We need a tethered seabed crawler for our own coastal survey group. Our workshop will build two this year, for us and nobody else. It drives over sand, silt and stones down to 10 m, and everything that dives has to pass a 1.5 bar proof test. It must get over an 80 mm log and up a 50 mm step, climb a 30° ramp on dry land and do 0.4 m/s on the flat. Folded for the van it should stay within 800 mm long, 850 wide and 900 high. Two people lift it, so 50 kg all up. We'll haul it back by the tether, with up to 250 N.

On top it carries surround-view gear for dry trials; allow 5 kg. We own four range finders (62 x 62 x 87.5 mm, four M3 threads on a 40 mm square) and four cameras (29 mm square, two M3 threads 18 mm apart). That gear is only splash-proof, so it has to come off by hand before a dive, in one go. We'd like to see its wiring and lamps without opening it. Leave four places for our small thrusters, each with two M4 threads 68 mm apart. The tether is 20 mm thick and brings 36 V, 1000 W and Ethernet. If someone hits stop at the surface, or the link drops, the drives go dead; on the ramp it may then creep, but no faster than 50 mm/s.

We're a small machine shop: two machinists, three-axis machines, and money for one mould at most. Aim for €30,000 a crawler in bought parts and outside work, sensors not counted. We also repair it ourselves, sometimes on a quay, so a damaged drive should come off without stripping the whole thing.

**Design reasoning**

**A log and an 800 mm van space**

The obstacle and the folded length pull against each other, so I start there. A plain wheel should meet the 80 mm log on a slope of 45° or less. That asks (R − 40)/(R + 40) = 0.707, so R = 233 mm, and two such wheels in line are 932 mm long. Fixed tracks with a 73 mm end radius fit, but they meet the log at 73° and have nothing to lift a grounded belly with.

I choose four short tracks, each on an arm that swings full circle about a pivot at a corner of the body. The pivots are 460 mm apart and an arm reaches 226 mm, lugs included. Front and rear arms then fold toward each other with 7 mm between their tips, so this is about the longest arm that folds in one plane. Stretched out, the crawler stands on 767 mm. In the middle of the body the side plates and cross members stay 100 mm above the floor. Toward the pivots the plates slope down, and come within 5 mm of the log while it still touches a track.

**Two drives through one pivot**

A track motor inside the arm would need a wet cable across an endless joint. Its 50 mm sealed tube wouldn't fit between arm plates 42 mm apart either. So both motors of a corner sit in the body, 192 and 244 mm above the floor, and reach the pivot by toothed belts. The inner belt turns a 20 mm shaft that drives the track wheel. The outer belt turns a hollow hub round that shaft, which swings the arm. No cable crosses a joint.

For loads I use 57 kg, just over my weight sum of 56.2, not the 50 asked. Standing on four arm tips, each swing holds 57 × 9.81/4 × 0.153 = 21 Nm. Rocking on two, it is 43 Nm. The swing drive, 353:1 in the gearhead and 2:1 in the belt, gives 30 Nm rated and 45 peak. A landing can ask more, so the hub is driven through a slip clutch. Six spring stacks press two linings: 6 × 300 N × 2 × 0.25 × 0.042 m = 38 Nm. Friction on the journal adds the rest, and the screws are set on the bench for 45. The linings run wet, so the slip torque is to be checked under water too. The angle sensor is turned by the arm itself through the hollow shaft, so it still reads true after a slip.

The 30° ramp asks 57 × 9.81 × 0.5 = 280 N. Four tracks at 8.7 Nm rated, at the 73 mm lug radius, give 477 N. At 4,500 motor rpm and 64:1 the band runs at 0.44 m/s.

The shaft's worst section is at the outer housing bearing. The swing belt's 1000 N at 56 mm, 280 N of weight at 94 mm and about 500 N from the track belt at 28 mm add up to 96 Nm. On 765 mm³ that is 126 MPa, against about 205 for 316. Side loads in turns come on top and are to be tested; fatigue at the keyways is to be worked out. Each motor's output shaft has its own bearings, 21 mm apart, so belt pull stays off the gearhead. The outer one carries 1000 × 47.5/21 = 2.3 kN of its 3.7.

**A track that lets sand out**

The track is EPDM on a 0.15 mm band of stainless spring steel. Round a 120 mm wheel the band is bent to 193,000 × 0.15/120 = 241 MPa, which sets the wheel's size against the band's thickness. Notches at its holes and salt water shorten its life, which I must still calculate before release. Each wheel has sixteen sprocket teeth, which enter holes in the band. Two springs push the idler out with 104 × 1.9 × 2 = 395 N and let it give way 1 mm when grit gets under the band. The acetal wheels have grooves for sand, and the inner arm plates have windows to let it out.

**Dry rooms at 10 m**

I expect eight ready-made subsea actuators to take most of the €30,000. I buy ordinary 150 W brushed gearmotors and put them in turned aluminium tubes with O-rings, left and right back to back. Shaft seals run on chromed stainless rings that can be replaced. The pivots are packed with grease.

For the electronics I considered a round housing. Round the same 162 × 165 mm inside section it needs a 231 mm bore, and standing on the cross members at 144 mm it would run into the deck at 346. A flat-sided box fits under it. With a 6 mm floor over a 162 mm span, the 1.5 bar test gives about 0.49 × 0.15 × 162²/6² = 54 MPa at the weld. Welded 5052 yields at 65, so that margin is thin. The boards and the box's sockets hang from the lid and lift out with it, and a bar between the boards leads their heat into it.

**Making two**

At this volume nearly everything starts as tube, bar or plate. The frame is welded 20 × 20 × 2 tube in 6063. Side plates are laser-cut 8 mm 6061, bored from one zero, and turned over they serve the other hand. The one mould goes to the track, which can't be cut from stock; four identical tracks share it. Covers are ASA sheet bent hot. Wet metal is stainless or anodised or painted aluminium, with zinc anodes on the chassis and one on each arm, because bearings part the arms from the body.

The surround-view gear could be fixed to the frame piece by piece, but that means eight leads to unplug before a dive. I put it all on one clear polycarbonate canopy, with range finders on its four slopes and cameras on its corner facets. Four thumb screws, reached through the slots between the covers, and one plug release it. A blanking plug waits on the same lid as the socket.

**Leads, assembly and repair**

The tether is clamped on the rear deck rail before it reaches its plug, so hauling doesn't load the connector. Motor leads are coiled in their tubes with enough length to unplug a drawn-off corner. Assembly runs from the frame, members and box to the corners, then belts, arms and tracks, and last deck, covers and canopy. A corner with both motors and its arm comes off after five screws and three plugs.

**Against the brief**

- Folded length: met, 695 mm over the range finders, 690 over the handles without the canopy, tether and thrusters not counted.
- Width: met, 750 mm over the hub caps. Height: met, 769 mm.
- Mass of 50 kg: missed. I set 49.8 kg as the design mass, but my sum is about 56.2 kg, 12% over; eight housed gearmotors are a large share. Before release at least 6.2 kg must come out, from the gearmotors and arms too, since the side plates, members and drive housings weigh only about 9 kg together; strength and torque then have to be worked out again. The bare end rails, 20 mm square, would cut into the hands of the two who lift it, so each rail has two handles, cut from the side plates' 8 mm plate and welded on. Their edges are bevelled by 2 mm, which leaves each leg 105 mm³. With a quarter of the load on each handle, the feet carry 57 × 9.81/4 × 40/(2 × 105) = 27 MPa. The rail's 2 mm wall behind them has yet to be worked out, and backed with a plate if it yields. All four weigh 0.2 kg, which the sum includes.
- 5 kg on top: met on paper. I estimate about 4.6 kg with the canopy, to be weighed. With panes and floor of 3 mm it would be 5.5; they are 2 mm, which saves 0.72 m² × 0.001 m × 1,200 kg/m³ = 0.86 kg. Their stiffness under the range finders is to be tested.
- Log and step: the geometry fits at the top ride height; climbing is to be tested. The body can be set 13 or 31 mm lower, and at the lowest setting only 69 mm is left under the members, so the log no longer passes.
- Ramp: met on torque; grip to be tested. Speed: met, 0.44 m/s.
- Sand, silt and stones: not shown; the tracks are to be driven in all three.
- 10 m and 1.5 bar: the box's welds carry 54 MPa at most, of 65; all housings and seals are to be tested.
- Supply: met on paper. Even with all eight motors at 3 A, though the swing motors are limited to 1.7, and 2.8 A for the rest, it takes 27 A, or 965 W; short peaks would go higher. To keep those within 1000 W too, each corner's board caps what its two motors draw from the supply at 6 A, with the swing served first. That makes 965 W again and leaves room for the boards' own 4 × 5 V × 0.5 A = 10 W, but costs the track some pull when both work hard. A 3% error in the caps would use up the 25 W left, so they are to be calibrated.
- Haul of 250 N: met in the rail, about 36 MPa of 170; the clamp's grip is to be tested.
- Stop or lost link: a relay parts each motor from its bridge and shorts it. I estimate 20 mm/s of creep on the ramp, of the 50 allowed, to be tested. There is no brake, which saves the weight of eight.
- Sensor, thruster and tether interfaces: met, with screws 40, 18 and 68 mm apart and a clamp for 20 mm. Canopy off by hand in one piece: met. Clear view of its wiring and lamps: met, through clear panes all round. One mould: met. Corner repair: met, though it opens two motor tubes, whose O-rings must be kept clean on a quay.
- €30,000: not costed; quotes have to be added up before release. Standard gearmotors, stock sections and a single mould serve it.

The lighter parts due before release aren't in the model yet: it still has those that add up to about 56.2 kg.

Two more points stay open. Rocking on two arm tips is above the swing's rated torque and only just under the clutch, so it's for moments only. Even 50 kg would ask 38 Nm of the rated 30, so the motors' heating must be worked out and the controls made to limit the time. At the lowest ride height the stays pass the angle sensors with 2.6 mm to spare, to be checked on the welded frame.

design.py (build123d, millimetres) builds the pieces and their assembly, and ends with product, the parts list, where each made piece names the folder of its shop programs. Part 1 of 4:

FILE: design.py
"""Tethered seabed crawler: four flipper tracks under a float frame, with a surround-view canopy.

x runs across, y forward, z up. The tether enters at the rear (-y). Round pieces are built along
their own z, which points outboard; a "station" is a distance from the vehicle's centre plane.

The base dives to 10 m. The vision unit (canopy, cameras, range finders) is splash-proof gear for dry trials:
before a dive it lifts off in one piece after four thumb screws, and its socket takes the blanking plug from the holder beside it.
"""

import math
from functools import cache

from build123d import *


# ---------------------------------------------------------------- shop standards
PITCH = {3: 0.5, 4: 0.7, 5: 0.8, 6: 1.0}
CLEAR = {3: 3.4, 4: 4.5, 5: 5.5, 6: 6.6}
DEPTH = {3: 8, 4: 10, 5: 12, 6: 12}  # of a blind thread
KEY_IN_SHAFT, KEY_IN_HUB = {4: 2.5, 5: 3, 6: 3.5}, {4: 1.8, 5: 2.3, 6: 2.8}  # DIN 6885 keyways, by the key's width
SLIP = 0.05  # play of a pilot on its diameter, taken off the shaft
PRESS = 0.02  # interference of a bearing ring, on its diameter
LEAD = 0.5  # lead-in chamfer
END_PLAY = 0.3  # takes up the tolerances of a stack of pieces
ORING_CORD, GROOVE_W, GROOVE_DEPTH = 1.5, 2, 1.2  # squeezed 20%
COUNTERSINK = {3: 6.8, 5: 11.4}  # ISO 10642
TOOTHED_BORE, TOOTHED_D, TOOTHED_T = {3: 3.2, 5: 5.3}, {3: 6, 5: 10}, {3: 0.4, 5: 0.6}  # DIN 6798 washers, pressed flat
ON_BASE = (Align.CENTER, Align.CENTER, Align.MIN)
ON_TOP = (Align.CENTER, Align.CENTER, Align.MAX)

# ---------------------------------------------------------------- flipper
WHEEL_D, WHEEL_W, WHEEL_WEB, RIM_BORE, WHEEL_BORE, WHEEL_BOSS_D = 120, 36, 10, 108, 28, 40
WEB_HOLES, WEB_HOLE_D, WEB_CIRCLE = 8, 20, 80
SAND_GROOVES, SAND_GROOVE_W, SAND_GROOVE_DEPTH = (7, 13.5), 4, 2.5  # both ways from the wheel's middle
WHEEL_FLANGE_D, WHEEL_FLANGE_T, WHEEL_CIRCLE, WHEEL_SCREW_HOLE = 58, 4, 48, 4.1
BAND_W, BAND_T, RUBBER_T, LUG_H, TRACK_W = 40, 0.15, 2.85, 10, 50
LIP_T, LIP_PRESS = 1.5, 0.2  # the track's lips are bent out so far by the plates' bevels
PINS, PIN_W, PIN_H, PIN_FLANK, PIN_TIP_R = 16, 4.4, 1.1, 15, 0.5  # the sprocket's teeth, from the wheel's tread up
PIN_PHASE = 0.25  # a share of the pitch
SPROCKET_T, SPROCKET_ROOT, SPROCKET_SEAT, SPROCKET_CIRCLE, SPROCKET_LUG = 3, 119.4, 82, 94, 10
BAND_HOLES, BAND_HOLE, BAND_HOLE_R, POCKET_DEPTH, POCKET_R = 29, (4.8, 6.2), 1.5, 1.2, 0.5  # a hole's size along the band and across it
BAND_R = WHEEL_D / 2 + BAND_T / 2
PIN_PITCH = 2 * math.pi * BAND_R / PINS
TRACK_LENGTH = BAND_HOLES * PIN_PITCH
WHEELBASE = (BAND_HOLES - PINS) / 2 * PIN_PITCH
TRACK_R = WHEEL_D / 2 + BAND_T + RUBBER_T
LUG_GROUPS, BLADES, BLADE_PITCH, BLADE_T, KINK, KINK_W = 4, 12, 10, 2.5, 3.5, 26
BAR_T, BAR_PITCH, LUG_W, LUG_START, LUG_ROOT = 7, 35, 46, 32, 0.5
FLIPPER_X, FLIPPER_LEAN = 326, 16
FLIPPER_R, FLIPPER_T, FLIPPER_GAP, FLIPPER_BEVEL = 58, 3, 42, 2
BLOCK_SCREW_X, BLOCK_SCREW_Y = 31, 51
BLOCK_L, BLOCK_IN, BLOCK_OUT, BLOCK_R = 78, 28, 59.9, 64
AXLE_SCREW = 4.5
AXLE_W, AXLE_EDGE, AXLE_THREAD, SLIDER_D, SLIDER_R = 16, 2.5, 6, 25, 3
# Two springs of 104 N/mm push the idler with 400 N: 200 N and 33 MPa in each strand, whose grip on the wheel gives 120 N of drive before the weight
# on it adds any. The rest of the 283 N peak would press one tooth alone with 360 MPa. A layer of 0.2 on a wheel pushes the idler back 0.3,
# and adds 65 N.
AXLE_SET = 1  # the idler can slide so far each way
SPRING_D, SPRING_WIRE, SPRING_L, SPRING_FREE, SPRING_EDGE, SPRING_BORE, SPRING_PITCH = 12.5, 2.5, 15, 16.9, 1.2, 13, 14
COCKING_HOLE = 2.5  # a 2 mm wire through the inner plate holds the slider back while the track goes on
BUSH_L, BUSH_FLANGE_D, BUSH_FLANGE, BUSH_PLAY = 16, 35, 1.5, 0.2
BUSH_BORE, BUSH_PRESS = 25.15, 0.08  # pressed in, it closes to 25.07 and keeps 0.1 of play on the slider
WINDOWS, WINDOW_SIZE, WINDOW_R = 6, (26, 4), 50  # sand leaves by them, behind the swing pulley
FLIPPER_ANODE_D, FLIPPER_ANODE_L, FLIPPER_ANODE_THREAD = 20, 25, 18
CAP_D, CAP_L, CAP_LID_T, CAP_CIRCLE, CAP_SCREWS = 56, 22, 3, 47, 6
CAP_PILOT, CAP_BORE, CAP_SPIGOT, CAP_BOSS, CAP_BOSS_D, CAP_SET_Z = 40, 36, 4, 10, 14, -7
HUB_D, HUB_FLANGE_T, HUB_CIRCLE, HUB_SCREWS, HUB_THREAD = 50, 6, 62, 6, 11
# The swing's slip clutch: six spring stacks of 300 N press two linings (friction 0.25) on a radius of 42. With the journal's friction under
# the belt's pull it slips at 45 N m, the drive's peak; its screws are set to that on the bench, and locked.
CLUTCH_D, JOURNAL_D, CLUTCH_WEB, CLUTCH_RECESS, CLUTCH_PLATE_T, CLUTCH_GAP = 92, 72, 5, 100, 6, 0.5
LINING_T, LINING_NECK, LINING_PLAY = 2, 2.4, 0.1
STACK_D, STACK_BORE, STACK_L, STACK_FREE = 10, 4.2, 3.65, 4.25
FLIPPER_IN = FLIPPER_X - FLIPPER_GAP / 2 - FLIPPER_T
FLIPPER_OUT = FLIPPER_X + FLIPPER_GAP / 2 + FLIPPER_T
CLUTCH_WEB_X = FLIPPER_IN - HUB_FLANGE_T - LINING_T - CLUTCH_WEB
CLUTCH_PLATE_X = CLUTCH_WEB_X - LINING_T - CLUTCH_PLATE_T
JOURNAL_X = CLUTCH_WEB_X - LINING_T + CLUTCH_GAP

# ---------------------------------------------------------------- chassis
PIVOT_Y, PIVOT_Z = 230, TRACK_R + LUG_H
PLATE_X, PLATE_T, PLATE_FILLET = 238, 8, 8
PLATE_OUT = PLATE_X + PLATE_T
PLATE_OUTLINE = [(62, 282), (175, 282), (175, 240), (285, 130), (285, 60), (250, 25), (200, 25), (125, 100), (62, 100)]
MEMBER_YS, MEMBER_T, MEMBER_H, MEMBER_SCREWS = (80, 185), 10, 44, 31
MEMBER_HOLE_D, MEMBER_HOLE_PITCH, MEMBER_SLOT = 22, 37, (115, 50, 14)
MEMBER_EAR_W, MEMBER_EAR_H = 32, 31  # the inner members' ends stand up, so that their screws stay in the plate at every height
CLEAT_W, CLEAT_T, CLEAT_HOLE = 30, 4, 18
RIDE_STEPS = (0, 13, 31)  # the body can be set so much lower
TIE_Y, TIE_Z, TIE_D, TIE_THREAD = 160, 256, 10, 4
LUG_X, LUG_SIZE, LUG_SCREWS = 158, (44, 42), 24
STAY_D, STAY_Z, STAY_THREAD, STAY_DEPTH = 12, 122, 6, 15  # at the lowest step it clears the potentiometer by 2.6
FOOT_SIZE, FOOT_SCREWS = (26, 38, 4), (16, 28)
ANODE_D, ANODE_T = 36, 10

# ---------------------------------------------------------------- belt stages: 5GT, 15 wide
# At these speeds the belt is rated 24 N m on 36 teeth; the swing's peak, at which its clutch slips, asks 22.5.
BELT_PITCH, BELT_W, BELT_BACK, PITCH_LINE = 5, 15, 1.7, 0.57
MOTOR_TEETH, PULLEY_W, PULLEY_FLANGE_D, PULLEY_DISH = 36, 20, 62, 2.5
TEETH = {"swing": 72, "track": 64}
BELT_LENGTH = {"swing": 680, "track": 525}
BELT_RISE = {"swing": 58, "track": 62}
PULLEY_X = {"swing": 276, "track": 250}
KINDS = ("swing", "track")
TAKE_UP = 1.6  # belt length that a roller takes up as drawn; from end to end of its eccentric, the swing's 0.4 to 5.3, the track's 0.1 to 4.6
ROLLER_D, ROLLER_ALONG, ROLLER_SIDE = {"swing": 40, "track": 30}, {"swing": 0.7, "track": 0.6}, {"swing": 1, "track": -1}
STUD_D, STUD_L = {"swing": 32, "track": 22}, {"swing": 51, "track": 27}  # the long stud stands on a broad foot
STUD_HEAD_D, STUD_FLATS, STUD_HEAD_T = {"swing": 38, "track": 28}, {"swing": 34, "track": 24}, 3
ECCENTRIC, ROLLER_PLAY = 7, 0.2
STUD_TURN = {"swing": 15, "track": 0}  # as drawn, the eccentric is turned so far back from its middle
ROLLER_NECK_D, ROLLER_NECK_L = 35, 27  # where the swing's roller passes the track's belt

# ---------------------------------------------------------------- drive units; z = 0 is the back of the mount's flange
TUBE_D, TUBE_BORE, SEAT_D, SPIGOT_L = 50, 43, 44, 14
GROOVES = (4, 9)
FLANGE_D, FLANGE_CIRCLE, MOUNT_T, MOUNT_NECK, NOSE_T, SNOUT_D, SNOUT_L = 66, 58, 10, 16, 8, 42, 10
MOUNT_SEAT = 50.5  # in the side plate; the tube passes through it
NOSE_BACK, MOUNT_FLOOR, GEAR_SCREW_Z, GEAR_SCREW_BORE = -11, -11.2, -13.6, 8
RELIEF_D, RELIEF_DEPTH = 33, 1  # a shoulder that is bored so wide bears on a 6805's or 6904's outer ring alone
GEAR_D, GEAR_PILOT, GEAR_CIRCLE, GEAR_THREAD, GEAR_SHAFT, GEAR_SHAFT_L, GEAR_KEY = 42, 28, 35, 10, 12, 24, 4  # 42 mm planetary gearhead's face
GEAR_L = {"swing": 84.5, "track": 55.5}
GEAR_RATIO = {"swing": 353, "track": 36}
MOTOR_D, MOTOR_L, ENCODER_D, ENCODER_L = 40, 71, 32, 12
GEAR_FACE = -MOUNT_NECK - SPIGOT_L
NOSE_FACE = MOUNT_T + NOSE_T
NOSE_END = NOSE_FACE + SNOUT_L
SOCKET_D, SOCKET_L, SOCKET_BORE_L, SOCKET_KEYWAY, COLLAR_D, COLLAR_L = 24, 27, 28, 18.5, 28, 2
UNDERCUT_D, UNDERCUT_W = 16.4, 4  # the keyway runs out into it
OUT_BEARING_Z = 9  # 1000 N of belt pull put 2.3 kN on the 6904, which bears 3.7
OUT_D, OUT_SHOULDER, OUT_END, OUT_KEY, OUT_KEY_L = 18, 30, 47, 6, 16  # the key presses the pulley with 51 MPa, 77 at the peak
OUT_WASHER_D, OUT_WASHER_T = 24, 2
OUT_KEY_FLOOR = OUT_D / 2 - KEY_IN_SHAFT[OUT_KEY]
UNIT_X = {kind: PULLEY_X[kind] - OUT_SHOULDER for kind in KINDS}
SLEEVE_L, SLEEVE_BORE, SLEEVE_SEAT, SLEEVE_FLAT, SLEEVE_FLAT_L = 40, 28, 30, 22.5, 24
MOTOR_SOCKET_T, MOTOR_PLUG_D, MOTOR_PLUG_L, MOTOR_NOSE = 6, 16, 16, 12
TUBE_PROBE_SIZE, TUBE_PROBE_DROP = (14, 8, 2), 13.5  # its electrodes hang 1 over the tube's floor
SLEEVE_TILT = {"swing": 60, "track": 25}

# ---------------------------------------------------------------- pivots
BEARINGS = {"6004": (20, 42, 12, 27), "6003": (17, 35, 10, 22.8), "6805": (25, 37, 7, 28.8), "6904": (20, 37, 9, 24.8)}  # bore, outside, width, inner ring
SHAFT_D, SEAT_6004, WIDTH_6004 = BEARINGS["6004"][:3]
SHAFT_BORE, SHAFT_HEAD_D, SHAFT_KEY, WHEEL_KEY, SHAFT_KEY_L = 8, 26, 6, 5, 18
RING_D, RING_L, RING_CONE, SPACER_BORE = 25, 12, 2.5, 37  # the cone is as long as it narrows the ring
SHAFT_SEAL, HUB_SEAL, SEAL_LAND = (RING_D, 35, 7), (RING_D, 45, 7), 31  # shaft, outside, width; the bore of the shoulder behind a seal
HOUSING_X, HOUSING_D, HOUSING_PILOT, HOUSING_CIRCLE, HOUSING_LIP = 182, 68, 47, 58, 2
HOUSING_FLANGE, HOUSING_WAIST, COVER_PILOT, COVER_BORE = 9, 50, 6, 36
COVER_PLATE_T, SENSOR_EARS, SENSOR_D, SENSOR_L, SENSOR_EAR_T = 5, 50, 22, 14, 3.5
ROD_D, ROD_FLAT, ROD_FLAT_L, ROD_IN, SENSOR_SOCKET = 6, 2.5, 14, 9, 10
WHEEL_HUB_L, WHEEL_WASHER_L, SHAFT_END, NUT_D, NUT_T = 22, 11, 361, 15, 8.6
STUB_D = BEARINGS["6003"][0]
PIVOT_BEARINGS_X = (HOUSING_X + COVER_PILOT, PULLEY_X["track"] - RING_L - WIDTH_6004)
SPACER_L = PIVOT_BEARINGS_X[1] - PIVOT_BEARINGS_X[0] - WIDTH_6004
SWING_BEARING_X = PULLEY_X["track"] + PULLEY_W + RING_L
WHEEL_OUT = FLIPPER_X + WHEEL_WEB / 2
WHEEL_IN = WHEEL_OUT - WHEEL_HUB_L
SHAFT_STEP = WHEEL_IN - 1  # inside the hub's sleeve, so that the nut clamps all that sits on the shaft
HUB_X = PULLEY_X["track"] + PULLEY_W + 2
CAP_BEARING_X = WHEEL_OUT + WHEEL_WASHER_L
CAP_MOUTH_X = WHEEL_OUT + 2
NUT_X = CAP_BEARING_X + BEARINGS["6003"][2]
CAP_END = FLIPPER_OUT + CAP_L
SENSOR_X = HOUSING_X - COVER_PLATE_T
ROD_L = CAP_END - SENSOR_X + ROD_IN
SHAFT_KEY_FLOOR, WHEEL_KEY_FLOOR = SHAFT_D / 2 - KEY_IN_SHAFT[SHAFT_KEY], STUB_D / 2 - KEY_IN_SHAFT[WHEEL_KEY]
SHAFT_SEATS = [BEARINGS[size][0] - 0.01 for size in ("6004", "6003")]  # ground g6
SHAFT_KEY_X, WHEEL_KEY_X = PULLEY_X["track"] + PULLEY_W / 2, WHEEL_IN + WHEEL_HUB_L / 2

# ---------------------------------------------------------------- frame and covers
HALF_W, HALF_L = 200, 300
RAIL, RAIL_WALL = 20, 2
FRAME_Z, POST_L, SLOT_X, SLOT_Y = 144, 182, 40, 41
HOOD_T, HOOD_R, HOOD_TOP = 3, 15, 552
RAIL_X, END_Y, MID_Y = HALF_W - RAIL / 2, HALF_L - HOOD_T - RAIL / 2, SLOT_Y + HOOD_T + RAIL / 2
DECK_Z = FRAME_Z + RAIL + POST_L
DECK_TOP, DECK_MID = DECK_Z + RAIL, DECK_Z + RAIL / 2
BAY_Y, BAY_L = (END_Y + MID_Y) / 2, END_Y - MID_Y + RAIL
STRINGER_X, RAIL_HOLES, RAIL_HOLE_PITCH, POST_HOLES, POST_HOLE_PITCH = 109, 9, 29, 9, 20
STRAP_Z, STRAP_SIZE, STRAP_BELLY = 315, (134, 22, 3), (92, 17)
BRACKET_X, BRACKET_EARS, BRACKET_SIZE, BRACKET_BASE, BRACKET_BAR, BRACKET_BOLTS = 155, 32, (44, 80, 24), 4, 18, 68
HOOD_SCREW_X, PIN_Z, PIN_LOW_Z, PIN_XS, PIN_PITCH_Y, PIN_PAIR_YS = 70, 531, 446, (60, 120, 180), 100, (88, 118)
RAIL_THREADS = (HOOD_SCREW_X, BRACKET_X - BRACKET_EARS / 2, BRACKET_X + BRACKET_EARS / 2)
CRUSH_D, CRUSH_HOLE, RIVET_D, RIVET_L = 8, 8.2, 6, 10
POST_PLUG, POST_PLUG_T, WELD_BEVEL, DECK_ACCESS = 15.7, 8, 2, 10
BATTEN_SIZE, RIM_W, RIM_LEG, RIM_FOOT = (140, 12, 6), 24, 44, 64
FLOAT_SIZE = (136, BAY_L - 1, 40)  # 5.5 litres in all lift 47 N, and leave the crawler heavy on the seabed
TETHER_X, TETHER_D = 12, 20
CLAMP_SIZE, CLAMP_SCREWS, CLAMP_SINK = (50, 30, 17.7), 33, 9.4  # DIN 3015-1, group 3
CLAMP_BORE, CLAMP_RIB, CLAMP_GAP = 19, 0.5, 1  # the ribs bite 2 into the tether's diameter, and the screws can close the gap for 1 more
CLAMP_NUT_D, CLAMP_NUT_L = 9, 14
HANDLE_L, HANDLE_REACH, HANDLE_LEG, HANDLE_GRIP, HANDLE_R, HANDLE_INNER_R = 120, 48, 12, 16, 18, 8
HANDLE_XS = (-70, 120)  # along an end rail; at the rear they clear the tether and the hauling line

# ---------------------------------------------------------------- electronics box
# At 10 m the welds of wall and floor carry 31 and 36 MPa, and at the 1.5 bar of the proof test 46 and 54; as welded, 5052 yields at 65.
PROOF_BAR = 1.5
BOX_SIZE, BOX_R, BOX_WALL, BOX_FLOOR, BOX_FLANGE, BOX_LID, BOX_TOP = (304, 174), 54, 6, 6, 8, 8, 323
BOX_BRIM, BOX_BOLTS, BOX_BOLT_PITCH, BOX_FOOT_X = 16, 9, (56, 50), 165
CORD_D, CORD_GROOVE, CORD_DEPTH, CORD_LINE = 3, 4, 2.3, -1  # the groove's middle lies 1 inside the wall's outer face
PORT_XS, PORT_Y, VISION_PORT_X, HOLDER_X = (-80, -28, 28, 80), 74, 60, -60
PORT_D, TETHER_PORT_D, PORT_PITCH = 12, 20, 1.5  # the sockets' fine threads
LID_Z = BOX_TOP - BOX_LID
RACK_SIZE, RACK_R, RACK_DROP, RACK_POSTS, RACK_THREAD = (280, 140, 3), 28, 70, (262, 56), 4.5
RACK_Z = LID_Z - RACK_DROP - RACK_SIZE[2]
BOARD_SIZE, BOARD_R, BOARD_HOLES, BOARD_HOLE_D, BOARD_T = (110, 62), 2, (101, 53), 3.2, 1.6
STANDOFF_D, STANDOFF_L = 4.2, 10
DRIVER_X, POWER_AT, WIRE_HOLE_X, WIRE_HOLE_D = 62, (-45, 0), 126, 20
DRIVER_PLUGS = {"supply": (0, 20), "motor A": (-43, 13), "motor B": (43, 13), "encoder A": (-36, -24), "encoder B": (36, -24), "angle": (-17, -24), "bus": (18.25, -24),
                "run": (-6, -24)}
POWER_PLUGS = {"tether": (-43, 0), "contactor": (0, 12), "converter": (-30, -14), "server": (-19, -14), "stop loop": (-8, -14), "coil": (2, -25), "shunt": (8, -6)}
RUN_XS, RUN_Y, FUSE_AT, FUSE_PEG = (-38, -18, -28, -8), -25, (-27, 14), 2.4
FEED_X, FEED_YS = 43, (16.5, 5.5, -16.5, -5.5)
SINK_L, SINK_T, SINK_H, SINK_NOTCH, SINK_SCREWS = 220, 10, 68.5, (150, 33.5), 208
BRIDGE_X, BRIDGE_BACK, BRIDGE_HOLE, BRIDGE_TAB, BRIDGE_PAD, LID_PAD = 27, 32, 18, 1.6, 0.25, 2
RELAY_X, RELAY_SIZE = 38.5, (28.5, 10.1, 12.5)  # low, so that a driver passes over it to the bridge's screw
DRIVER_Y = SINK_T / 2 + BRIDGE_PAD + BRIDGE_BACK
MODULES = {"converter": ((48, -36), (56, 58, 22)), "server": ((48, 36), (56, 58, 26)), "gyro": ((100, 30), (30, 40, 18)),
           "contactor": ((-55, -51), (80, 36, 40)), "shunt": ((-55, 51), (80, 36, 24))}
PROBE_AT, PROBE_D, PROBE_L = (100, -36), 10, 90
MODULE_SCREWS = 24

# ---------------------------------------------------------------- canopy and sensors
PANE_T, SLOPE, SKIRT_TOP, CORNER_TIP, ROOF_Z = 2, 48, 652, 607, 724
SKIRT_Z = HOOD_TOP + PANE_T
RIB_X, RIB_Y, RIB_SIZE, RIB_TIP, RIB_KNEE = 80, 64, (24, 92, 8), 5, 16
RIB_TOE, RIB_INSERTS, INSERT_D, INSERT_L, INSERT_HOLE_L, HEAD_HOLE = (37, 10), (17, 31), 4, 8, 10, 8
LIDAR_UP, LIDAR_W, LIDAR_H, LIDAR_SCREWS, LIDAR_PLATE = 52, 62, 87.5, 40, (56, 2)
CAMERA_UP, CAMERA_W, CAMERA_L, CAMERA_SCREWS, CAMERA_PLATE_T = 50, 29, 30, 18, 4
LENS_D, LENS_L, LENS_FRONT_D, C_MOUNT = 32, 60, 56, 25.4
ROOF_PORT, GROMMET_HOLE, GROMMET_BORE, GROMMET_D = (105, 205), 20, 6, 23  # every lead's plug passes the hole
DRAIN_X, DRAIN_Y = 150, 190
HUB_BOX, SWITCH_BOX = ((-10, -250), (100, 60, 34)), ((28, -100), (60, 90, 32))

CORNERS = {"rear left": (-1, -1), "rear right": (1, -1), "front left": (-1, 1), "front right": (1, 1)}
SIGNS = (-1, 1)


# ================================================================ geometry that several pieces share
def polar(radius, angle):
    return Vector(radius * math.cos(math.radians(angle)), radius * math.sin(math.radians(angle)))


def circle_of(diameter, count, start=0):
    return [Pos(polar(diameter / 2, start + 360 * k / count)) for k in range(count)]


def square_of(diameter):
    return circle_of(diameter, 4, 45)


def grid_of(dx, dy):
    return [Pos(sx * dx / 2, sy * dy / 2) for sx, sy in CORNERS.values()]


def half_section(*corners):
    """Half section of a turned piece; a corner is (diameter, z) or (diameter, z, chamfer)."""
    points, outline = [Vector(d / 2, z) for d, z, *_ in corners], []
    for k, (point, (_, _, *edge)) in enumerate(zip(points, corners)):
        beside = (points[k - 1], points[(k + 1) % len(points)])
        outline += [point + (other - point).normalized() * edge[0] for other in beside] if any(edge) else [point]
    with BuildSketch(Plane.XZ) as section:
        Polygon(*outline, align=None)
    return section.sketch


def ring_section(bore, outside, z0, z1, edge=0.3):
    return half_section((bore, z0, edge), (outside, z0, edge), (outside, z1, edge), (bore, z1, edge))


def oring_groove(z, way=1, seat=SEAT_D):
    """Corners of an O-ring groove about z in a spigot that enters that seat."""
    a, b, root = z - way * GROOVE_W / 2, z + way * GROOVE_W / 2, seat - 2 * GROOVE_DEPTH
    return [(seat - SLIP, a), (root, a), (root, b), (seat - SLIP, b)]


class TappedHole(BasePartObject):
    """A blind thread below the location, with its drill three pitches deeper."""

    def __init__(self, d, depth=None):
        down, depth = Plane((0, 0, 0), z_dir=(0, 0, -1)), depth or DEPTH[d]
        hole = Solid.make_cylinder(d / 2, depth, down).fuse(Solid.make_cylinder((d - PITCH[d]) / 2, depth + 3 * PITCH[d], down))
        super().__init__(hole, mode=Mode.SUBTRACT)


def facing(origin, normal):
    return Plane(origin, z_dir=normal).location


def pitch_d(teeth):
    return teeth * BELT_PITCH / math.pi


def belt_centres(kind):
    """The centre distance that the stock belt asks for, less what the roller takes up."""
    large, small = pitch_d(TEETH[kind]), pitch_d(MOTOR_TEETH)
    spans = BELT_LENGTH[kind] - TAKE_UP - math.pi * (large + small) / 2
    return (spans + math.sqrt(spans**2 - 2 * (large - small) ** 2)) / 4


PIVOT = Vector(PIVOT_Y, PIVOT_Z)
MOTOR_AT = {kind: PIVOT + polar(belt_centres(kind), 180 - BELT_RISE[kind]) for kind in KINDS}


def span(first, second):
    """The ends of a belt's straight run between two wheels (centre, radius). It runs anticlockwise; a wheel on its back has a negative radius."""
    (a, radius_a), (b, radius_b) = first, second
    left = polar(1, math.degrees(math.atan2((b - a).Y, (b - a).X) + math.acos((radius_b - radius_a) / (b - a).length)))
    return a - left * radius_a, b - left * radius_b


def pulleys(kind, grown=0):
    return [(centre, pitch_d(teeth) / 2 - PITCH_LINE + grown) for centre, teeth in ((PIVOT, TEETH[kind]), (MOTOR_AT[kind], MOTOR_TEETH))]


def roller_centre(kind):
    """It presses the belt's back in by as much as takes up the spare length."""
    near, far = span(*pulleys(kind, BELT_BACK)[::-ROLLER_SIDE[kind]])[::-ROLLER_SIDE[kind]]
    along = ROLLER_ALONG[kind]
    dent = math.sqrt(2 * TAKE_UP * along * (1 - along) * (far - near).length)
    return near + (far - near) * along + (far - near).normalized().rotate(Axis.Z, 90 * ROLLER_SIDE[kind]) * (ROLLER_D[kind] / 2 - dent)


ROLLER_AT = {kind: roller_centre(kind) for kind in KINDS}
STUD_RISE = {kind: BELT_RISE[kind] + STUD_TURN[kind] for kind in KINDS}
STUD_SCREW_AT = [ROLLER_AT[kind] + polar(ECCENTRIC, 180 - STUD_RISE[kind]) for kind in KINDS]


# ================================================================ frame: tube 20 x 20 x 2, welded into a base with posts and a deck that lifts off
def rail_section():
    with BuildSketch(Plane.YZ) as section:
        Rectangle(RAIL, RAIL)
        Rectangle(RAIL - 2 * RAIL_WALL, RAIL - 2 * RAIL_WALL, mode=Mode.SUBTRACT)
    return section.sketch


def mitres(length):
    """What stays of a rail whose outer side, at +y, is length long."""
    with BuildSketch() as plan:
        Polygon((-length / 2 - 1, RAIL / 2 + 1), (-length / 2 + RAIL + 1, -RAIL / 2 - 1),
                (length / 2 - RAIL - 1, -RAIL / 2 - 1), (length / 2 + 1, RAIL / 2 + 1), align=None)
    return plan.sketch


def make_bottom_rail():
    with BuildPart() as rail:
        extrude(rail_section(), END_Y + RAIL / 2, both=True)
        extrude(mitres(2 * END_Y + RAIL), RAIL, both=True, mode=Mode.INTERSECT)
        with Locations((0, 0, RAIL / 2)), GridLocations(2 * MEMBER_YS[0], 0, 2, 1):
            CounterBoreHole(CLEAR[5] / 2, CRUSH_HOLE / 2, RAIL / 2)
        with Locations(Plane.XZ), GridLocations(2 * POST_HOLE_PITCH, 0, 2, 1):
            Hole(CLEAR[4] / 2)
    return rail.part


def make_end_rail():
    with BuildPart() as rail:
        extrude(rail_section(), HALF_W, both=True)
        extrude(mitres(2 * HALF_W), RAIL, both=True, mode=Mode.INTERSECT)
        with Locations((0, 0, RAIL / 2)), GridLocations(2 * LUG_X, 0, 2, 1), GridLocations(LUG_SCREWS, 0, 2, 1):
            CounterBoreHole(CLEAR[5] / 2, CRUSH_HOLE / 2, RAIL / 2)
    return rail.part


def make_handle():
    """Cut from the side plates' stock, and welded flat to an end rail's outer face, which lies at y = 0."""
    with BuildPart() as handle:
        extrude(arch(HANDLE_L, 0, HANDLE_REACH, HANDLE_R, Plane.XY), PLATE_T)
        extrude(arch(HANDLE_L - 2 * HANDLE_LEG, 0, HANDLE_REACH - HANDLE_GRIP, HANDLE_INNER_R, Plane.XY), PLATE_T, mode=Mode.SUBTRACT)
        chamfer(handle.edges().filter_by(Plane.XY), WELD_BEVEL)
    return handle.part


STRAP_HOLE_X = DECK_Z - POST_L / 2 - STRAP_Z


def make_post():
    """Its -x end is the top."""
    with BuildPart() as post:
        extrude(rail_section(), POST_L / 2, both=True)
        with GridLocations(POST_HOLE_PITCH, 0, POST_HOLES, 1):
            Hole(CLEAR[4] / 2)
        with Locations((STRAP_HOLE_X, 0)):
            Hole(RIVET_D / 2)
    return post.part


def make_post_plug():
    """Welded into a post's top and dressed flush, for the screw of the deck."""
    with BuildPart() as plug:
        with BuildSketch():
            RectangleRounded(POST_PLUG, POST_PLUG, WELD_BEVEL + LEAD)
        extrude(amount=POST_PLUG_T)
        chamfer(plug.edges().group_by(Axis.Z)[-1], WELD_BEVEL)
        Hole(5 / 2)
    return plug.part


def make_top_rail():
    """Its +y wall is the top; the deck's screws pass that wall and clamp the lower one."""
    with BuildPart() as rail:
        extrude(rail_section(), BAY_L / 2, both=True)
        with GridLocations(RAIL_HOLE_PITCH, 0, RAIL_HOLES, 1):
            Hole(CLEAR[3] / 2)
        with Locations([facing((s * (BAY_L - RAIL) / 2, RAIL / 2, 0), (0, 1, 0)) for s in SIGNS]):
            CounterBoreHole(CLEAR[5] / 2, DECK_ACCESS / 2, RAIL / 2)
    return rail.part


def make_cross_rail():
    """Its -y wall takes the rivet nuts of covers and brackets, its top those of the floats and the tether clamp."""
    with BuildPart() as rail:
        extrude(rail_section(), HALF_W - RAIL, both=True)
        with Locations(Plane.XZ.offset(RAIL / 2)):
            with Locations([(s * x, 0) for s in SIGNS for x in RAIL_THREADS]):
                Hole(RIVET_D / 2, 2 * RAIL_WALL)
            Hole(CLEAR[5] / 2, 2 * RAIL_WALL)
        with Locations((TETHER_X, 0, RAIL / 2)), GridLocations(CLAMP_SCREWS, 0, 2, 1):
            Hole(CLAMP_NUT_D / 2, 2 * RAIL_WALL)
        with Locations([(s * STRINGER_X, 0, RAIL / 2) for s in SIGNS]):
            Hole(RIVET_D / 2, 2 * RAIL_WALL)
    return rail.part


def make_stringer():
    """Its deburred ends stay open, so that it floods and drains."""
    with BuildPart() as stringer:
        extrude(rail_section(), END_Y + RAIL / 2, both=True)
    return stringer.part


def make_strap():
    with BuildPart() as strap:
        with BuildSketch() as outline:
            Rectangle(*STRAP_SIZE[:2])
            Rectangle(*STRAP_BELLY, align=(Align.CENTER, Align.MAX))
            fillet(outline.vertices(), 2)
            with GridLocations(2 * MID_Y, 0, 2, 1):
                Circle(CLEAR[4] / 2, mode=Mode.SUBTRACT)
        extrude(amount=STRAP_SIZE[2])
    return strap.part


# ================================================================ chassis
MEMBER_Z = FRAME_Z - MEMBER_H / 2
MEMBER_BOLTS = [(MEMBER_YS[0], MEMBER_Z + MEMBER_EAR_H + s * MEMBER_SCREWS / 2) for s in SIGNS]
CLEAT_BOLTS = [(MEMBER_YS[1] - MEMBER_T / 2 - CLEAT_HOLE, MEMBER_Z + s * MEMBER_SCREWS / 2) for s in SIGNS]
MEMBER_HOLES, CLEAT_THREADS = (sorted({(y, z - step) for y, z in bolts for step in RIDE_STEPS}) for bolts in (MEMBER_BOLTS, CLEAT_BOLTS))
MEMBER_THREADS = grid_of(2 * (PLATE_X - CLEAT_HOLE), MEMBER_SCREWS)
CLEAT_HOLES = [facing((*at, s * MEMBER_SCREWS / 2), out) for at, out in (((CLEAT_HOLE, CLEAT_T), (0, 1, 0)), ((CLEAT_T, CLEAT_HOLE), (1, 0, 0))) for s in SIGNS]
STAY_FEET = [Pos(s * LUG_X, STAY_Z - MEMBER_Z) for s in SIGNS]
FOOT_HOLES = [foot * at for foot in STAY_FEET for at in grid_of(*FOOT_SCREWS)]


def make_side_plate():
    """Lies in the vehicle's y and z; turned over, it serves the other hand."""
    with BuildPart() as plate:
        with BuildSketch() as outline:
            Polygon(*PLATE_OUTLINE[::-1], align=None)
            fillet(outline.vertices(), PLATE_FILLET)
        extrude(amount=PLATE_T / 2, both=True)
        for centre, seat, circle, screw in ((PIVOT, HOUSING_PILOT, HOUSING_CIRCLE, 5), (MOTOR_AT["swing"], MOUNT_SEAT, FLANGE_CIRCLE, 4),
                                            (MOTOR_AT["track"], SNOUT_D, FLANGE_CIRCLE, CLEAR[4])):
            with Locations(centre):
                Hole(seat / 2)
                with Locations(square_of(circle)):
                    Hole(screw / 2)
        chamfer([e for e in plate.edges().filter_by(GeomType.CIRCLE) if e.radius >= SNOUT_D / 2], LEAD)
        with Locations(MEMBER_HOLES):
            Hole(CLEAR[5] / 2)
        with Locations((TIE_Y, TIE_Z)):
            Hole(CLEAR[4] / 2)
        with Locations(STUD_SCREW_AT + CLEAT_THREADS):
            Hole(5 / 2)
    return plate.part


def member(ear):
    """A perforated bar between the side plates, whose ends stand up by ear."""
    with BuildPart() as bar:
        with BuildSketch() as outline:
            Rectangle(2 * PLATE_X, MEMBER_H)
            if ear:
                with Locations([(s * (PLATE_X - MEMBER_EAR_W / 2), MEMBER_H / 2) for s in SIGNS]):
                    Rectangle(MEMBER_EAR_W, 2 * ear)
                fillet([corner for corner in outline.vertices() if abs(corner.X) < PLATE_X - 1], 5)
            with GridLocations(MEMBER_HOLE_PITCH, 0, 4, 1):
                Circle(MEMBER_HOLE_D / 2, mode=Mode.SUBTRACT)
            with GridLocations(2 * MEMBER_SLOT[0], 0, 2, 1):
                SlotOverall(*MEMBER_SLOT[1:], mode=Mode.SUBTRACT)
        extrude(amount=MEMBER_T / 2, both=True)
    return bar.part


def make_cross_member():
    """The outer one, which takes the stays."""
    with BuildPart() as bar:
        add(member(0))
        with Locations(STAY_FEET):
            Hole(CLEAR[6] / 2)
        with Locations(FOOT_HOLES):
            Hole(3 / 2)
        with Locations(MEMBER_THREADS):
            Hole(5 / 2)
    return bar.part


def make_cleat():
    """Joins the outer member to a side plate. Its screws go in from inboard, where no pulley covers them at any height."""
    with BuildPart() as cleat:
        with BuildSketch():
            Rectangle(CLEAT_W, CLEAT_T, align=Align.MIN)
            Rectangle(CLEAT_T, CLEAT_W, align=Align.MIN)
        extrude(amount=MEMBER_H / 2, both=True)
        with Locations(CLEAT_HOLES):
            Hole(CLEAR[5] / 2, CLEAT_T)
    return cleat.part


def make_inner_member():
    """Carries the frame, the box and two anodes."""
    with BuildPart() as bar:
        add(member(MEMBER_EAR_H))
        with Locations([facing((s * PLATE_X, MEMBER_EAR_H + t * MEMBER_SCREWS / 2, 0), (s, 0, 0)) for s, t in CORNERS.values()]):
            TappedHole(5)
        with Locations(STAY_FEET):
            Hole(5 / 2)
        with Locations([facing((s * x, MEMBER_H / 2, 0), (0, 1, 0)) for s in SIGNS for x in (BOX_FOOT_X, RAIL_X)]):
            TappedHole(5)
    return bar.part


def make_stay_foot():
    with BuildPart() as foot:
        with BuildSketch():
            RectangleRounded(*FOOT_SIZE[:2], 3)
        extrude(amount=FOOT_SIZE[2])
        Hole(CLEAR[6] / 2)
        with Locations(grid_of(*FOOT_SCREWS)):
            Hole(CLEAR[3] / 2)
    return foot.part


def tapped_bar(d, length, thread, depth=None):
    with BuildPart() as bar:
        Cylinder(d / 2, length)
        with Locations([facing((0, 0, s * length / 2), (0, 0, s)) for s in SIGNS]):
            TappedHole(thread, depth)
    return bar.part


STAY_L = END_Y - RAIL / 2 - MEMBER_YS[1] - MEMBER_T / 2 - FOOT_SIZE[2]


def make_tie_rod():
    return tapped_bar(TIE_D, 2 * PLATE_X, TIE_THREAD)


def make_stay():
    return tapped_bar(STAY_D, STAY_L, STAY_THREAD, STAY_DEPTH)


def make_frame_lug():
    """Hangs under the end rail, with its top edge at y = 0."""
    with BuildPart() as lug:
        with BuildSketch() as outline:
            Rectangle(*LUG_SIZE, align=(Align.CENTER, Align.MAX))
            fillet(outline.vertices().group_by(Axis.Y)[0], 14)
        extrude(amount=RAIL / 2, both=True)
        with Locations((0, STAY_Z - FRAME_Z)):
            Hole(CLEAR[6] / 2)
        with Locations([facing((s * LUG_SCREWS / 2, 0, 0), (0, 1, 0)) for s in SIGNS]):
            TappedHole(5)
    return lug.part


def eccentric_stud(kind):
    """Carries a belt's roller. A spanner on its flats turns it about its screw, which sets the belt's tension."""
    shank, head, length = STUD_D[kind], STUD_HEAD_D[kind], STUD_L[kind]
    shoulder = length - STUD_HEAD_T
    with BuildPart() as stud:
        revolve(half_section((0, 0), (shank, 0, LEAD), (shank, shoulder), (head, shoulder), (head, length, LEAD), (0, length)), Axis.Z)
        Box(head, STUD_FLATS[kind], length, align=ON_BASE, mode=Mode.INTERSECT)
        with Locations((ECCENTRIC, 0, length)):
            CounterSinkHole(CLEAR[5] / 2, COUNTERSINK[5] / 2, counter_sink_angle=90)
    return stud.part


def make_swing_stud():
    return eccentric_stud("swing")


def make_track_stud():
    return eccentric_stud("track")


ROLLER_L = {kind: STUD_L[kind] - STUD_HEAD_T - END_PLAY for kind in KINDS}
ROLLER_BORE = {kind: STUD_D[kind] + ROLLER_PLAY for kind in KINDS}


def make_swing_roller():
    """Its neck, at the top, lies toward the side plate."""
    bore, outside, end = ROLLER_BORE["swing"], ROLLER_D["swing"], ROLLER_L["swing"]
    with BuildPart() as roller:
        revolve(half_section((bore, 0, 0.3), (outside, 0, 0.3), (outside, end - ROLLER_NECK_L, 0.3), (ROLLER_NECK_D, end - ROLLER_NECK_L),
                             (ROLLER_NECK_D, end, 0.3), (bore, end, 0.3)), Axis.Z)
    return roller.part


def make_track_roller():
    return plain_ring(ROLLER_BORE["track"], ROLLER_D["track"], ROLLER_L["track"])


# ================================================================ drive unit
def make_motor_mount():
    """Takes the gearhead on its back, and its floor stops the 6805's outer ring. Four threads serve the track unit, four plain holes the swing unit."""
    with BuildPart() as mount:
        revolve(half_section(
            (GEAR_PILOT, GEAR_FACE, LEAD), (SEAT_D - SLIP, GEAR_FACE, LEAD), *(c for z in GROOVES for c in oring_groove(GEAR_FACE + z)),
            (SEAT_D - SLIP, -MOUNT_NECK), (MOUNT_SEAT - SLIP, -MOUNT_NECK, LEAD), (MOUNT_SEAT - SLIP, 0), (FLANGE_D, 0, LEAD),
            (FLANGE_D, MOUNT_T, LEAD), (SEAT_D, MOUNT_T, 0.8), (SEAT_D, MOUNT_FLOOR), (RELIEF_D, MOUNT_FLOOR),
            (RELIEF_D, MOUNT_FLOOR - RELIEF_DEPTH), (GEAR_PILOT, MOUNT_FLOOR - RELIEF_DEPTH)), Axis.Z)
        with Locations((0, 0, MOUNT_FLOOR)), Locations(square_of(GEAR_CIRCLE)):
            CounterBoreHole(CLEAR[4] / 2, GEAR_SCREW_BORE / 2, MOUNT_FLOOR - GEAR_SCREW_Z)
        with Locations(square_of(FLANGE_CIRCLE)):
            Hole(CLEAR[4] / 2)
        with Locations(circle_of(FLANGE_CIRCLE, 4)):
            Hole(4 / 2)
    return mount.part


def make_nose():
    """Carries the output shaft on a 6805 and a 6904 in one H7 bore; a shoulder parts them from the lip seal."""
    (_, seat, width, _), (_, seal, seal_w) = BEARINGS["6904"], SHAFT_SEAL
    floor = OUT_BEARING_Z + width
    with BuildPart() as nose:
        revolve(half_section(
            (seat, NOSE_BACK, LEAD), (SEAT_D - SLIP, NOSE_BACK, LEAD), *oring_groove(GROOVES[0]), (SEAT_D - SLIP, MOUNT_T), (FLANGE_D, MOUNT_T, LEAD),
            (FLANGE_D, NOSE_FACE, LEAD), (SNOUT_D - SLIP, NOSE_FACE), (SNOUT_D - SLIP, NOSE_END, LEAD), (seal, NOSE_END, LEAD),
            (seal, NOSE_END - seal_w), (RELIEF_D, NOSE_END - seal_w), (RELIEF_D, floor), (seat, floor)), Axis.Z)
        with Locations(square_of(FLANGE_CIRCLE)):
            Hole(CLEAR[4] / 2)
    return nose.part


OUT_SEATS = [BEARINGS[size][0] + PRESS / 2 for size in ("6805", "6904")]  # ground k5
RING_SEAT = SHAFT_D - 0.03  # ground f6; the 6904 slides over it
COLLAR_Z, RING_Z = NOSE_BACK + BEARINGS["6805"][2], OUT_BEARING_Z + BEARINGS["6904"][2]
RING_SEAT_END = OUT_SHOULDER - LEAD  # inside the ring, so that the pulley clamps ring and bearing
SOCKET_KEY_ROOF = GEAR_SHAFT / 2 + KEY_IN_HUB[GEAR_KEY]


def make_output_shaft():
    """The gearhead's shaft and key plug into its back. Its seal runs on a ring, which goes on after the bearing."""
    (big, small), floor, seat, undercut = OUT_SEATS, SOCKET_BORE_L - SOCKET_L, NOSE_BACK - 1, SOCKET_KEYWAY - SOCKET_L
    with BuildPart() as shaft:
        revolve(half_section(
            (0, floor), (GEAR_SHAFT, floor), (GEAR_SHAFT, undercut + UNDERCUT_W), (UNDERCUT_D, undercut + UNDERCUT_W), (UNDERCUT_D, undercut),
            (GEAR_SHAFT, undercut), (GEAR_SHAFT, -SOCKET_L, LEAD), (SOCKET_D, -SOCKET_L, LEAD), (SOCKET_D, seat - 1), (big, seat), (big, COLLAR_Z),
            (COLLAR_D, COLLAR_Z), (COLLAR_D, COLLAR_Z + COLLAR_L), (SOCKET_D, COLLAR_Z + COLLAR_L), (SOCKET_D, OUT_BEARING_Z), (small, OUT_BEARING_Z),
            (small, RING_Z), (RING_SEAT, RING_Z), (RING_SEAT, RING_SEAT_END, LEAD), (OUT_D - 0.02, RING_SEAT_END), (OUT_D - 0.02, OUT_END, LEAD),
            (0, OUT_END)), Axis.Z)
        with Locations((0, 0, -SOCKET_L)):
            Box(SOCKET_KEY_ROOF, GEAR_KEY, SOCKET_KEYWAY, align=(Align.MIN, Align.CENTER, Align.MIN), mode=Mode.SUBTRACT)  # DIN 6885
        with BuildSketch(Plane.YZ.offset(OUT_KEY_FLOOR)), Locations((0, OUT_END)):
            SlotOverall(2 * OUT_KEY_L, OUT_KEY, rotation=90)  # DIN 6885, open at the end
        extrude(amount=OUT_D, mode=Mode.SUBTRACT)
        with Locations((0, 0, OUT_END)):
            TappedHole(4)
    return shaft.part


def tube_length(kind):
    return UNIT_X[kind] - MOUNT_NECK - SLEEVE_L / 2 - END_PLAY


def motor_tube(length):
    seat = SPIGOT_L + 2
    with BuildPart() as tube:
        revolve(half_section((SEAT_D, 0, 0.8), (TUBE_D, 0), (TUBE_D, length), (SEAT_D, length, 0.8), (SEAT_D, length - seat),
                             (TUBE_BORE, length - seat), (TUBE_BORE, seat), (SEAT_D, seat)), Axis.Z)
    return tube.part


def make_swing_tube():
    return motor_tube(tube_length("swing"))


def make_track_tube():
    return motor_tube(tube_length("track"))


def make_middle_sleeve():
    """Joins the left and the right motor tube. It carries their bulkhead socket, and in each mouth the socket for one motor's plug."""
    face, end = SLEEVE_L / 2, SLEEVE_L / 2 + SPIGOT_L
    with BuildPart() as sleeve:
        revolve(half_section((SLEEVE_BORE, 0), (TUBE_D, 0), (TUBE_D, face), (SEAT_D - SLIP, face),
                             *(c for z in GROOVES[::-1] for c in oring_groove(end - z)), (SEAT_D - SLIP, end, LEAD),
                             (SLEEVE_SEAT, end, LEAD), (SLEEVE_SEAT, face), (SLEEVE_BORE, face)), Axis.Z)
        mirror(about=Plane.XY)
        with Locations(Plane.YZ.offset(SLEEVE_FLAT)):
            Box(TUBE_D, SLEEVE_FLAT_L, TUBE_D, align=ON_BASE, mode=Mode.SUBTRACT)
            Hole(PORT_D / 2, SLEEVE_FLAT)  # M12 x 1.5
    return sleeve.part


# ================================================================ pivot
# Housing, hollow shaft and cap make one room, the swing hub another. Both are packed with marine grease and shut by lip seals and O-rings;
# each lip runs on a chromed ring, which an O-ring seals to the shaft.
def make_pivot_housing():
    face, floor, end = PLATE_X - HOUSING_X, PIVOT_BEARINGS_X[1] + WIDTH_6004 - HOUSING_X, PLATE_OUT + HOUSING_LIP - HOUSING_X
    _, seal, seal_w = SHAFT_SEAL
    with BuildPart() as housing:
        revolve(half_section(
            (SEAT_6004, 0, 0.8), (HOUSING_D, 0, LEAD), (HOUSING_D, HOUSING_FLANGE), (HOUSING_WAIST, HOUSING_FLANGE), (HOUSING_WAIST, face - HOUSING_FLANGE),
            (HOUSING_D, face - HOUSING_FLANGE), (HOUSING_D, face, LEAD), (HOUSING_PILOT - SLIP, face), (HOUSING_PILOT - SLIP, end, LEAD),
            (seal, end, LEAD), (seal, end - seal_w), (SEAL_LAND, end - seal_w), (SEAL_LAND, floor + 1), (SPACER_BORE, floor + 1), (SPACER_BORE, floor),
            (SEAT_6004, floor)), Axis.Z)
        with Locations(square_of(HOUSING_CIRCLE)):
            Hole(CLEAR[5] / 2)
    return housing.part

def make_pivot_cover():
    """Clamps the outer rings, and carries the potentiometer."""
    with BuildPart() as cover:
        revolve(half_section(
            (ROD_D + 2, -COVER_PLATE_T), (HOUSING_D, -COVER_PLATE_T, LEAD), (HOUSING_D, 0, LEAD), (SEAT_6004 - SLIP, 0),
            *oring_groove(COVER_PILOT / 2, seat=SEAT_6004), (SEAT_6004 - SLIP, COVER_PILOT, LEAD), (COVER_BORE, COVER_PILOT), (COVER_BORE, -1),
            (ROD_D + 2, -1)), Axis.Z)
        with Locations(square_of(HOUSING_CIRCLE)):
            Hole(CLEAR[5] / 2)
        with Locations(circle_of(SENSOR_EARS, 2)):
            Hole(3 / 2)
    return cover.part


def plain_ring(bore, outside, length):
    with BuildPart() as ring:
        revolve(ring_section(bore, outside, 0, length), Axis.Z)
    return ring.part


def make_bearing_spacer():
    return plain_ring(SPACER_BORE, SEAT_6004 - 2 * SLIP, SPACER_L)


def make_shaft_sleeve():
    return plain_ring(SHAFT_D + 2 * SLIP, RING_D, SPACER_L)


def seal_ring(shaft, length, *back):
    """The track of a lip seal. z = 0 lies against the bearing and holds the O-ring; the coned end enters the seal from behind.

    back: the outer corners at the bearing's end, if that is stepped.
    """
    bore, recess = shaft + SLIP, shaft + 2 * GROOVE_DEPTH
    with BuildPart() as ring:
        revolve(half_section((recess, 0, 0.3), *(back or [(RING_D, 0, 0.3)]), (RING_D, length - RING_CONE), (RING_D - RING_CONE, length),
                             (bore, length, 0.3), (bore, GROOVE_W), (recess, GROOVE_W)), Axis.Z)
    return ring.part


def make_shaft_ring():
    return seal_ring(SHAFT_D, RING_L)


def make_hub_sleeve():
    return seal_ring(SHAFT_D, WHEEL_IN - SWING_BEARING_X - WIDTH_6004)


def make_wheel_washer():
    """The cap's seal runs on it; its step bears on the 6003's inner ring alone."""
    step = int(BEARINGS["6003"][3])
    return seal_ring(STUB_D, WHEEL_WASHER_L, (step, 0), (step, 1), (RING_D, 1, 0.3))


def make_track_shaft():
    """Hollow, for the potentiometer's rod; its end is threaded M15 x 1 for a bearing lock nut. The wheel's keyway lies under the O-rings that pass it."""
    step, thread, end, (big, small) = SHAFT_STEP - HOUSING_X, NUT_X - 2 - HOUSING_X, SHAFT_END - HOUSING_X, SHAFT_SEATS
    with BuildPart() as shaft:
        revolve(half_section((SHAFT_BORE, 0, LEAD), (SHAFT_HEAD_D, 0, LEAD), (SHAFT_HEAD_D, COVER_PILOT), (big, COVER_PILOT), (big, step, 1),
                             (small, step), (small, thread, LEAD), (NUT_D, thread), (NUT_D, end, 0.8), (SHAFT_BORE, end, LEAD)), Axis.Z)
        for x, width, floor in ((SHAFT_KEY_X, SHAFT_KEY, SHAFT_KEY_FLOOR), (WHEEL_KEY_X, WHEEL_KEY, WHEEL_KEY_FLOOR)):
            with BuildSketch(Plane.YZ.offset(floor)), Locations((0, x - HOUSING_X)):
                SlotOverall(SHAFT_KEY_L, width, rotation=90)  # DIN 6885
            extrude(amount=SHAFT_D, mode=Mode.SUBTRACT)
    return shaft.part


def make_sensor_rod():
    with BuildPart() as rod:
        revolve(half_section((0, 0), (ROD_D - SLIP, 0, LEAD), (ROD_D - SLIP, ROD_L, LEAD), (0, ROD_L)), Axis.Z)
        with Locations(Plane.YZ.offset(ROD_FLAT)), Locations((0, 0), (0, ROD_L)):
            Box(ROD_D, 2 * ROD_FLAT_L, ROD_D, align=ON_BASE, mode=Mode.SUBTRACT)
    return rod.part


# ================================================================ flipper; x runs from the pivot to the idler
BLOCK_SCREWS = [Pos(WHEELBASE / 2) * at for at in grid_of(2 * BLOCK_SCREW_X, 2 * BLOCK_SCREW_Y)]
AXLE_SCREWS = [Pos(WHEELBASE, s * AXLE_SCREW) for s in SIGNS]
COCKING_AT, FLIPPER_ANODE_AT = Pos(WHEELBASE - AXLE_W / 2 - AXLE_SET), Pos(WHEELBASE / 2)
CLUTCH_SCREWS = circle_of(HUB_CIRCLE, HUB_SCREWS, 180 / HUB_SCREWS)


def oval(radius, bore=0):
    with BuildSketch() as outline, Locations((WHEELBASE / 2, 0)):
        SlotCenterToCenter(WHEELBASE, 2 * radius)
        if bore:
            SlotCenterToCenter(WHEELBASE, 2 * bore, mode=Mode.SUBTRACT)
    return outline.sketch


def make_swing_hub():
    """Its 6004 is pressed in from the inboard end, and has a lip seal on either side. Its flange and journal take the slip clutch."""
    face, floor, journal = FLIPPER_IN - HUB_X, SWING_BEARING_X + WIDTH_6004 - HUB_X, JOURNAL_X - HUB_X
    end, (_, inner, inner_w), (_, outer, outer_w) = face + FLIPPER_T, HUB_SEAL, SHAFT_SEAL
    with BuildPart() as hub:
        revolve(half_section(
            (inner, 0, LEAD), (HUB_D - SLIP, 0, LEAD), (HUB_D - SLIP, journal), (JOURNAL_D - LINING_PLAY, journal, LEAD),
            (JOURNAL_D - LINING_PLAY, face - HUB_FLANGE_T), (CLUTCH_D, face - HUB_FLANGE_T, LEAD), (CLUTCH_D, face, LEAD), (HUB_D - SLIP, face),
            (HUB_D - SLIP, end, LEAD), (outer, end, LEAD), (outer, end - outer_w), (SEAL_LAND, end - outer_w), (SEAL_LAND, floor + 1),
            (SPACER_BORE, floor + 1), (SPACER_BORE, floor), (SEAT_6004 - PRESS, floor), (SEAT_6004 - PRESS, inner_w, 0.3), (inner, inner_w)), Axis.Z)
        with Locations((0, 0, face)), Locations(circle_of(HUB_CIRCLE, HUB_SCREWS)):
            TappedHole(4, HUB_THREAD)
        with Locations((0, 0, journal)), Locations([at * Rot(180, 0, 0) for at in CLUTCH_SCREWS]):
            TappedHole(4, HUB_THREAD)
    return hub.part


def make_clutch_lining():
    """z = 0 lies on the pulley's web; its neck centres the pulley on the hub's journal."""
    neck = JOURNAL_D + 2 * LINING_T - LINING_PLAY
    with BuildPart() as lining:
        revolve(half_section((JOURNAL_D, -LINING_T, 0.3), (CLUTCH_D, -LINING_T), (CLUTCH_D, 0), (neck, 0), (neck, LINING_NECK, 0.3),
                             (JOURNAL_D, LINING_NECK, 0.3)), Axis.Z)
    return lining.part


def make_clutch_plate():
    """Presses the linings, and is turned by the shanks of its screws."""
    with BuildPart() as plate:
        Cylinder(CLUTCH_D / 2, CLUTCH_PLATE_T, align=ON_BASE)
        Hole((HUB_D + CLUTCH_GAP) / 2)
        with Locations(CLUTCH_SCREWS):
            Hole(CLEAR[4] / 2)
    return plate.part


def flipper_plate(seat, circle, count, screw):
    """Its outer face, with the bevel for the track's lip, is the top."""
    with BuildPart() as plate:
        extrude(oval(FLIPPER_R), FLIPPER_T)
        chamfer(plate.edges().group_by(Axis.Z)[-1], FLIPPER_BEVEL)
        Hole(seat / 2)
        with Locations(circle_of(circle, count)):
            Hole(screw / 2)
        with Locations(BLOCK_SCREWS + AXLE_SCREWS):
            Hole(CLEAR[3] / 2)
    return plate.part


def make_inner_plate():
    with BuildPart() as plate:
        add(flipper_plate(HUB_D, HUB_CIRCLE, HUB_SCREWS, CLEAR[4]))
        with BuildSketch(), PolarLocations(WINDOW_R, WINDOWS):
            SlotOverall(*WINDOW_SIZE, rotation=90)
        extrude(amount=FLIPPER_T, mode=Mode.SUBTRACT)
        with Locations(FLIPPER_ANODE_AT):
            Hole(CLEAR[5] / 2)
        with Locations(COCKING_AT):
            Hole(COCKING_HOLE / 2)
    return plate.part


def make_outer_plate():
    return flipper_plate(CAP_PILOT, CAP_CIRCLE, CAP_SCREWS, 3)


def make_guide_block():
    """Spaces the plates, and backs the track between the wheels."""
    with BuildPart() as block:
        with BuildSketch():
            with Locations((0, BLOCK_IN)):
                Rectangle(BLOCK_L, BLOCK_OUT - BLOCK_IN, align=(Align.CENTER, Align.MIN))
            with GridLocations(WHEELBASE, 0, 2, 1):
                Circle(BLOCK_R, mode=Mode.SUBTRACT)
        extrude(amount=FLIPPER_GAP / 2, both=True)
        with Locations([facing((s * BLOCK_SCREW_X, BLOCK_SCREW_Y, t * FLIPPER_GAP / 2), (0, 0, t)) for s, t in CORNERS.values()]):
            TappedHole(3)
    return block.part


SLIDER_L, SLIDER_SLOT = FLIPPER_GAP - 2 * BUSH_PLAY, (AXLE_W + 2 * AXLE_SET, AXLE_W + 2 * SLIP)
SPRING_SEATS = [facing((SLIDER_SLOT[0] / 2 - SPRING_L, 0, s * SPRING_PITCH / 2), (1, 0, 0)) for s in SIGNS]


def make_idler_axle():
    """A square post between the plates. It guides the slider, and seats the springs that push it toward the flipper's tip."""
    with BuildPart() as axle:
        Box(AXLE_W, AXLE_W, FLIPPER_GAP)
        chamfer(axle.edges().filter_by(Axis.Z), AXLE_EDGE)
        with Locations(SPRING_SEATS):
            Cylinder(SPRING_BORE / 2, SPRING_L, align=ON_BASE, mode=Mode.SUBTRACT)
        with Locations([facing((0, s * AXLE_SCREW, t * FLIPPER_GAP / 2), (0, 0, t)) for s, t in CORNERS.values()]):
            TappedHole(3, AXLE_THREAD)
    return axle.part


def make_idler_slider():
    """The idler turns on it. Its slot is packed with marine grease, and the plates shut both ends."""
    with BuildPart() as slider:
        Cylinder((SLIDER_D - SLIP) / 2, SLIDER_L)
        with BuildSketch():
            RectangleRounded(*SLIDER_SLOT, SLIDER_R)
        extrude(amount=SLIDER_L, both=True, mode=Mode.SUBTRACT)
        chamfer(slider.edges().filter_by(Plane.XY), LEAD)
    return slider.part


IDLER_HUB_L = FLIPPER_GAP - 2 * (BUSH_FLANGE + BUSH_PLAY)
WHEEL_DISH = [(RIM_BORE, WHEEL_WEB / 2), (RIM_BORE, WHEEL_W / 2)]
IDLER_BOSS = [(WHEEL_BORE, IDLER_HUB_L / 2, LEAD), (WHEEL_BOSS_D, IDLER_HUB_L / 2)]
DRIVE_SIDE, IDLER_SIDE = [(WHEEL_BORE, WHEEL_WEB / 2, LEAD), *WHEEL_DISH], [*IDLER_BOSS, (WHEEL_BOSS_D, WHEEL_WEB / 2), *WHEEL_DISH]
WEB_PLACES, SPROCKET_BOLTS = circle_of(WEB_CIRCLE, WEB_HOLES, 180 / WEB_HOLES), square_of(SPROCKET_CIRCLE)
WHEEL_KEY_ROOF = STUB_D / 2 + KEY_IN_HUB[WHEEL_KEY]


def wheel_section(side):
    """z = 0 is the wheel's middle, where a spigot centres the sprocket. side: the corners of the outer side, from the bore outward."""
    root, half, spigot = WHEEL_D - 2 * SAND_GROOVE_DEPTH, SAND_GROOVE_W / 2, SPROCKET_SEAT - 2 * SLIP
    grooves = [corner for z in SAND_GROOVES[::-1] for corner in ((WHEEL_D, z + half), (root, z + half), (root, z - half), (WHEEL_D, z - half))]
    return half_section(*side, (WHEEL_D, WHEEL_W / 2, LEAD), *grooves, (WHEEL_D, SPROCKET_T / 2, LEAD), (spigot, SPROCKET_T / 2), (spigot, 0, LEAD),
                        (WHEEL_BORE, 0, LEAD))
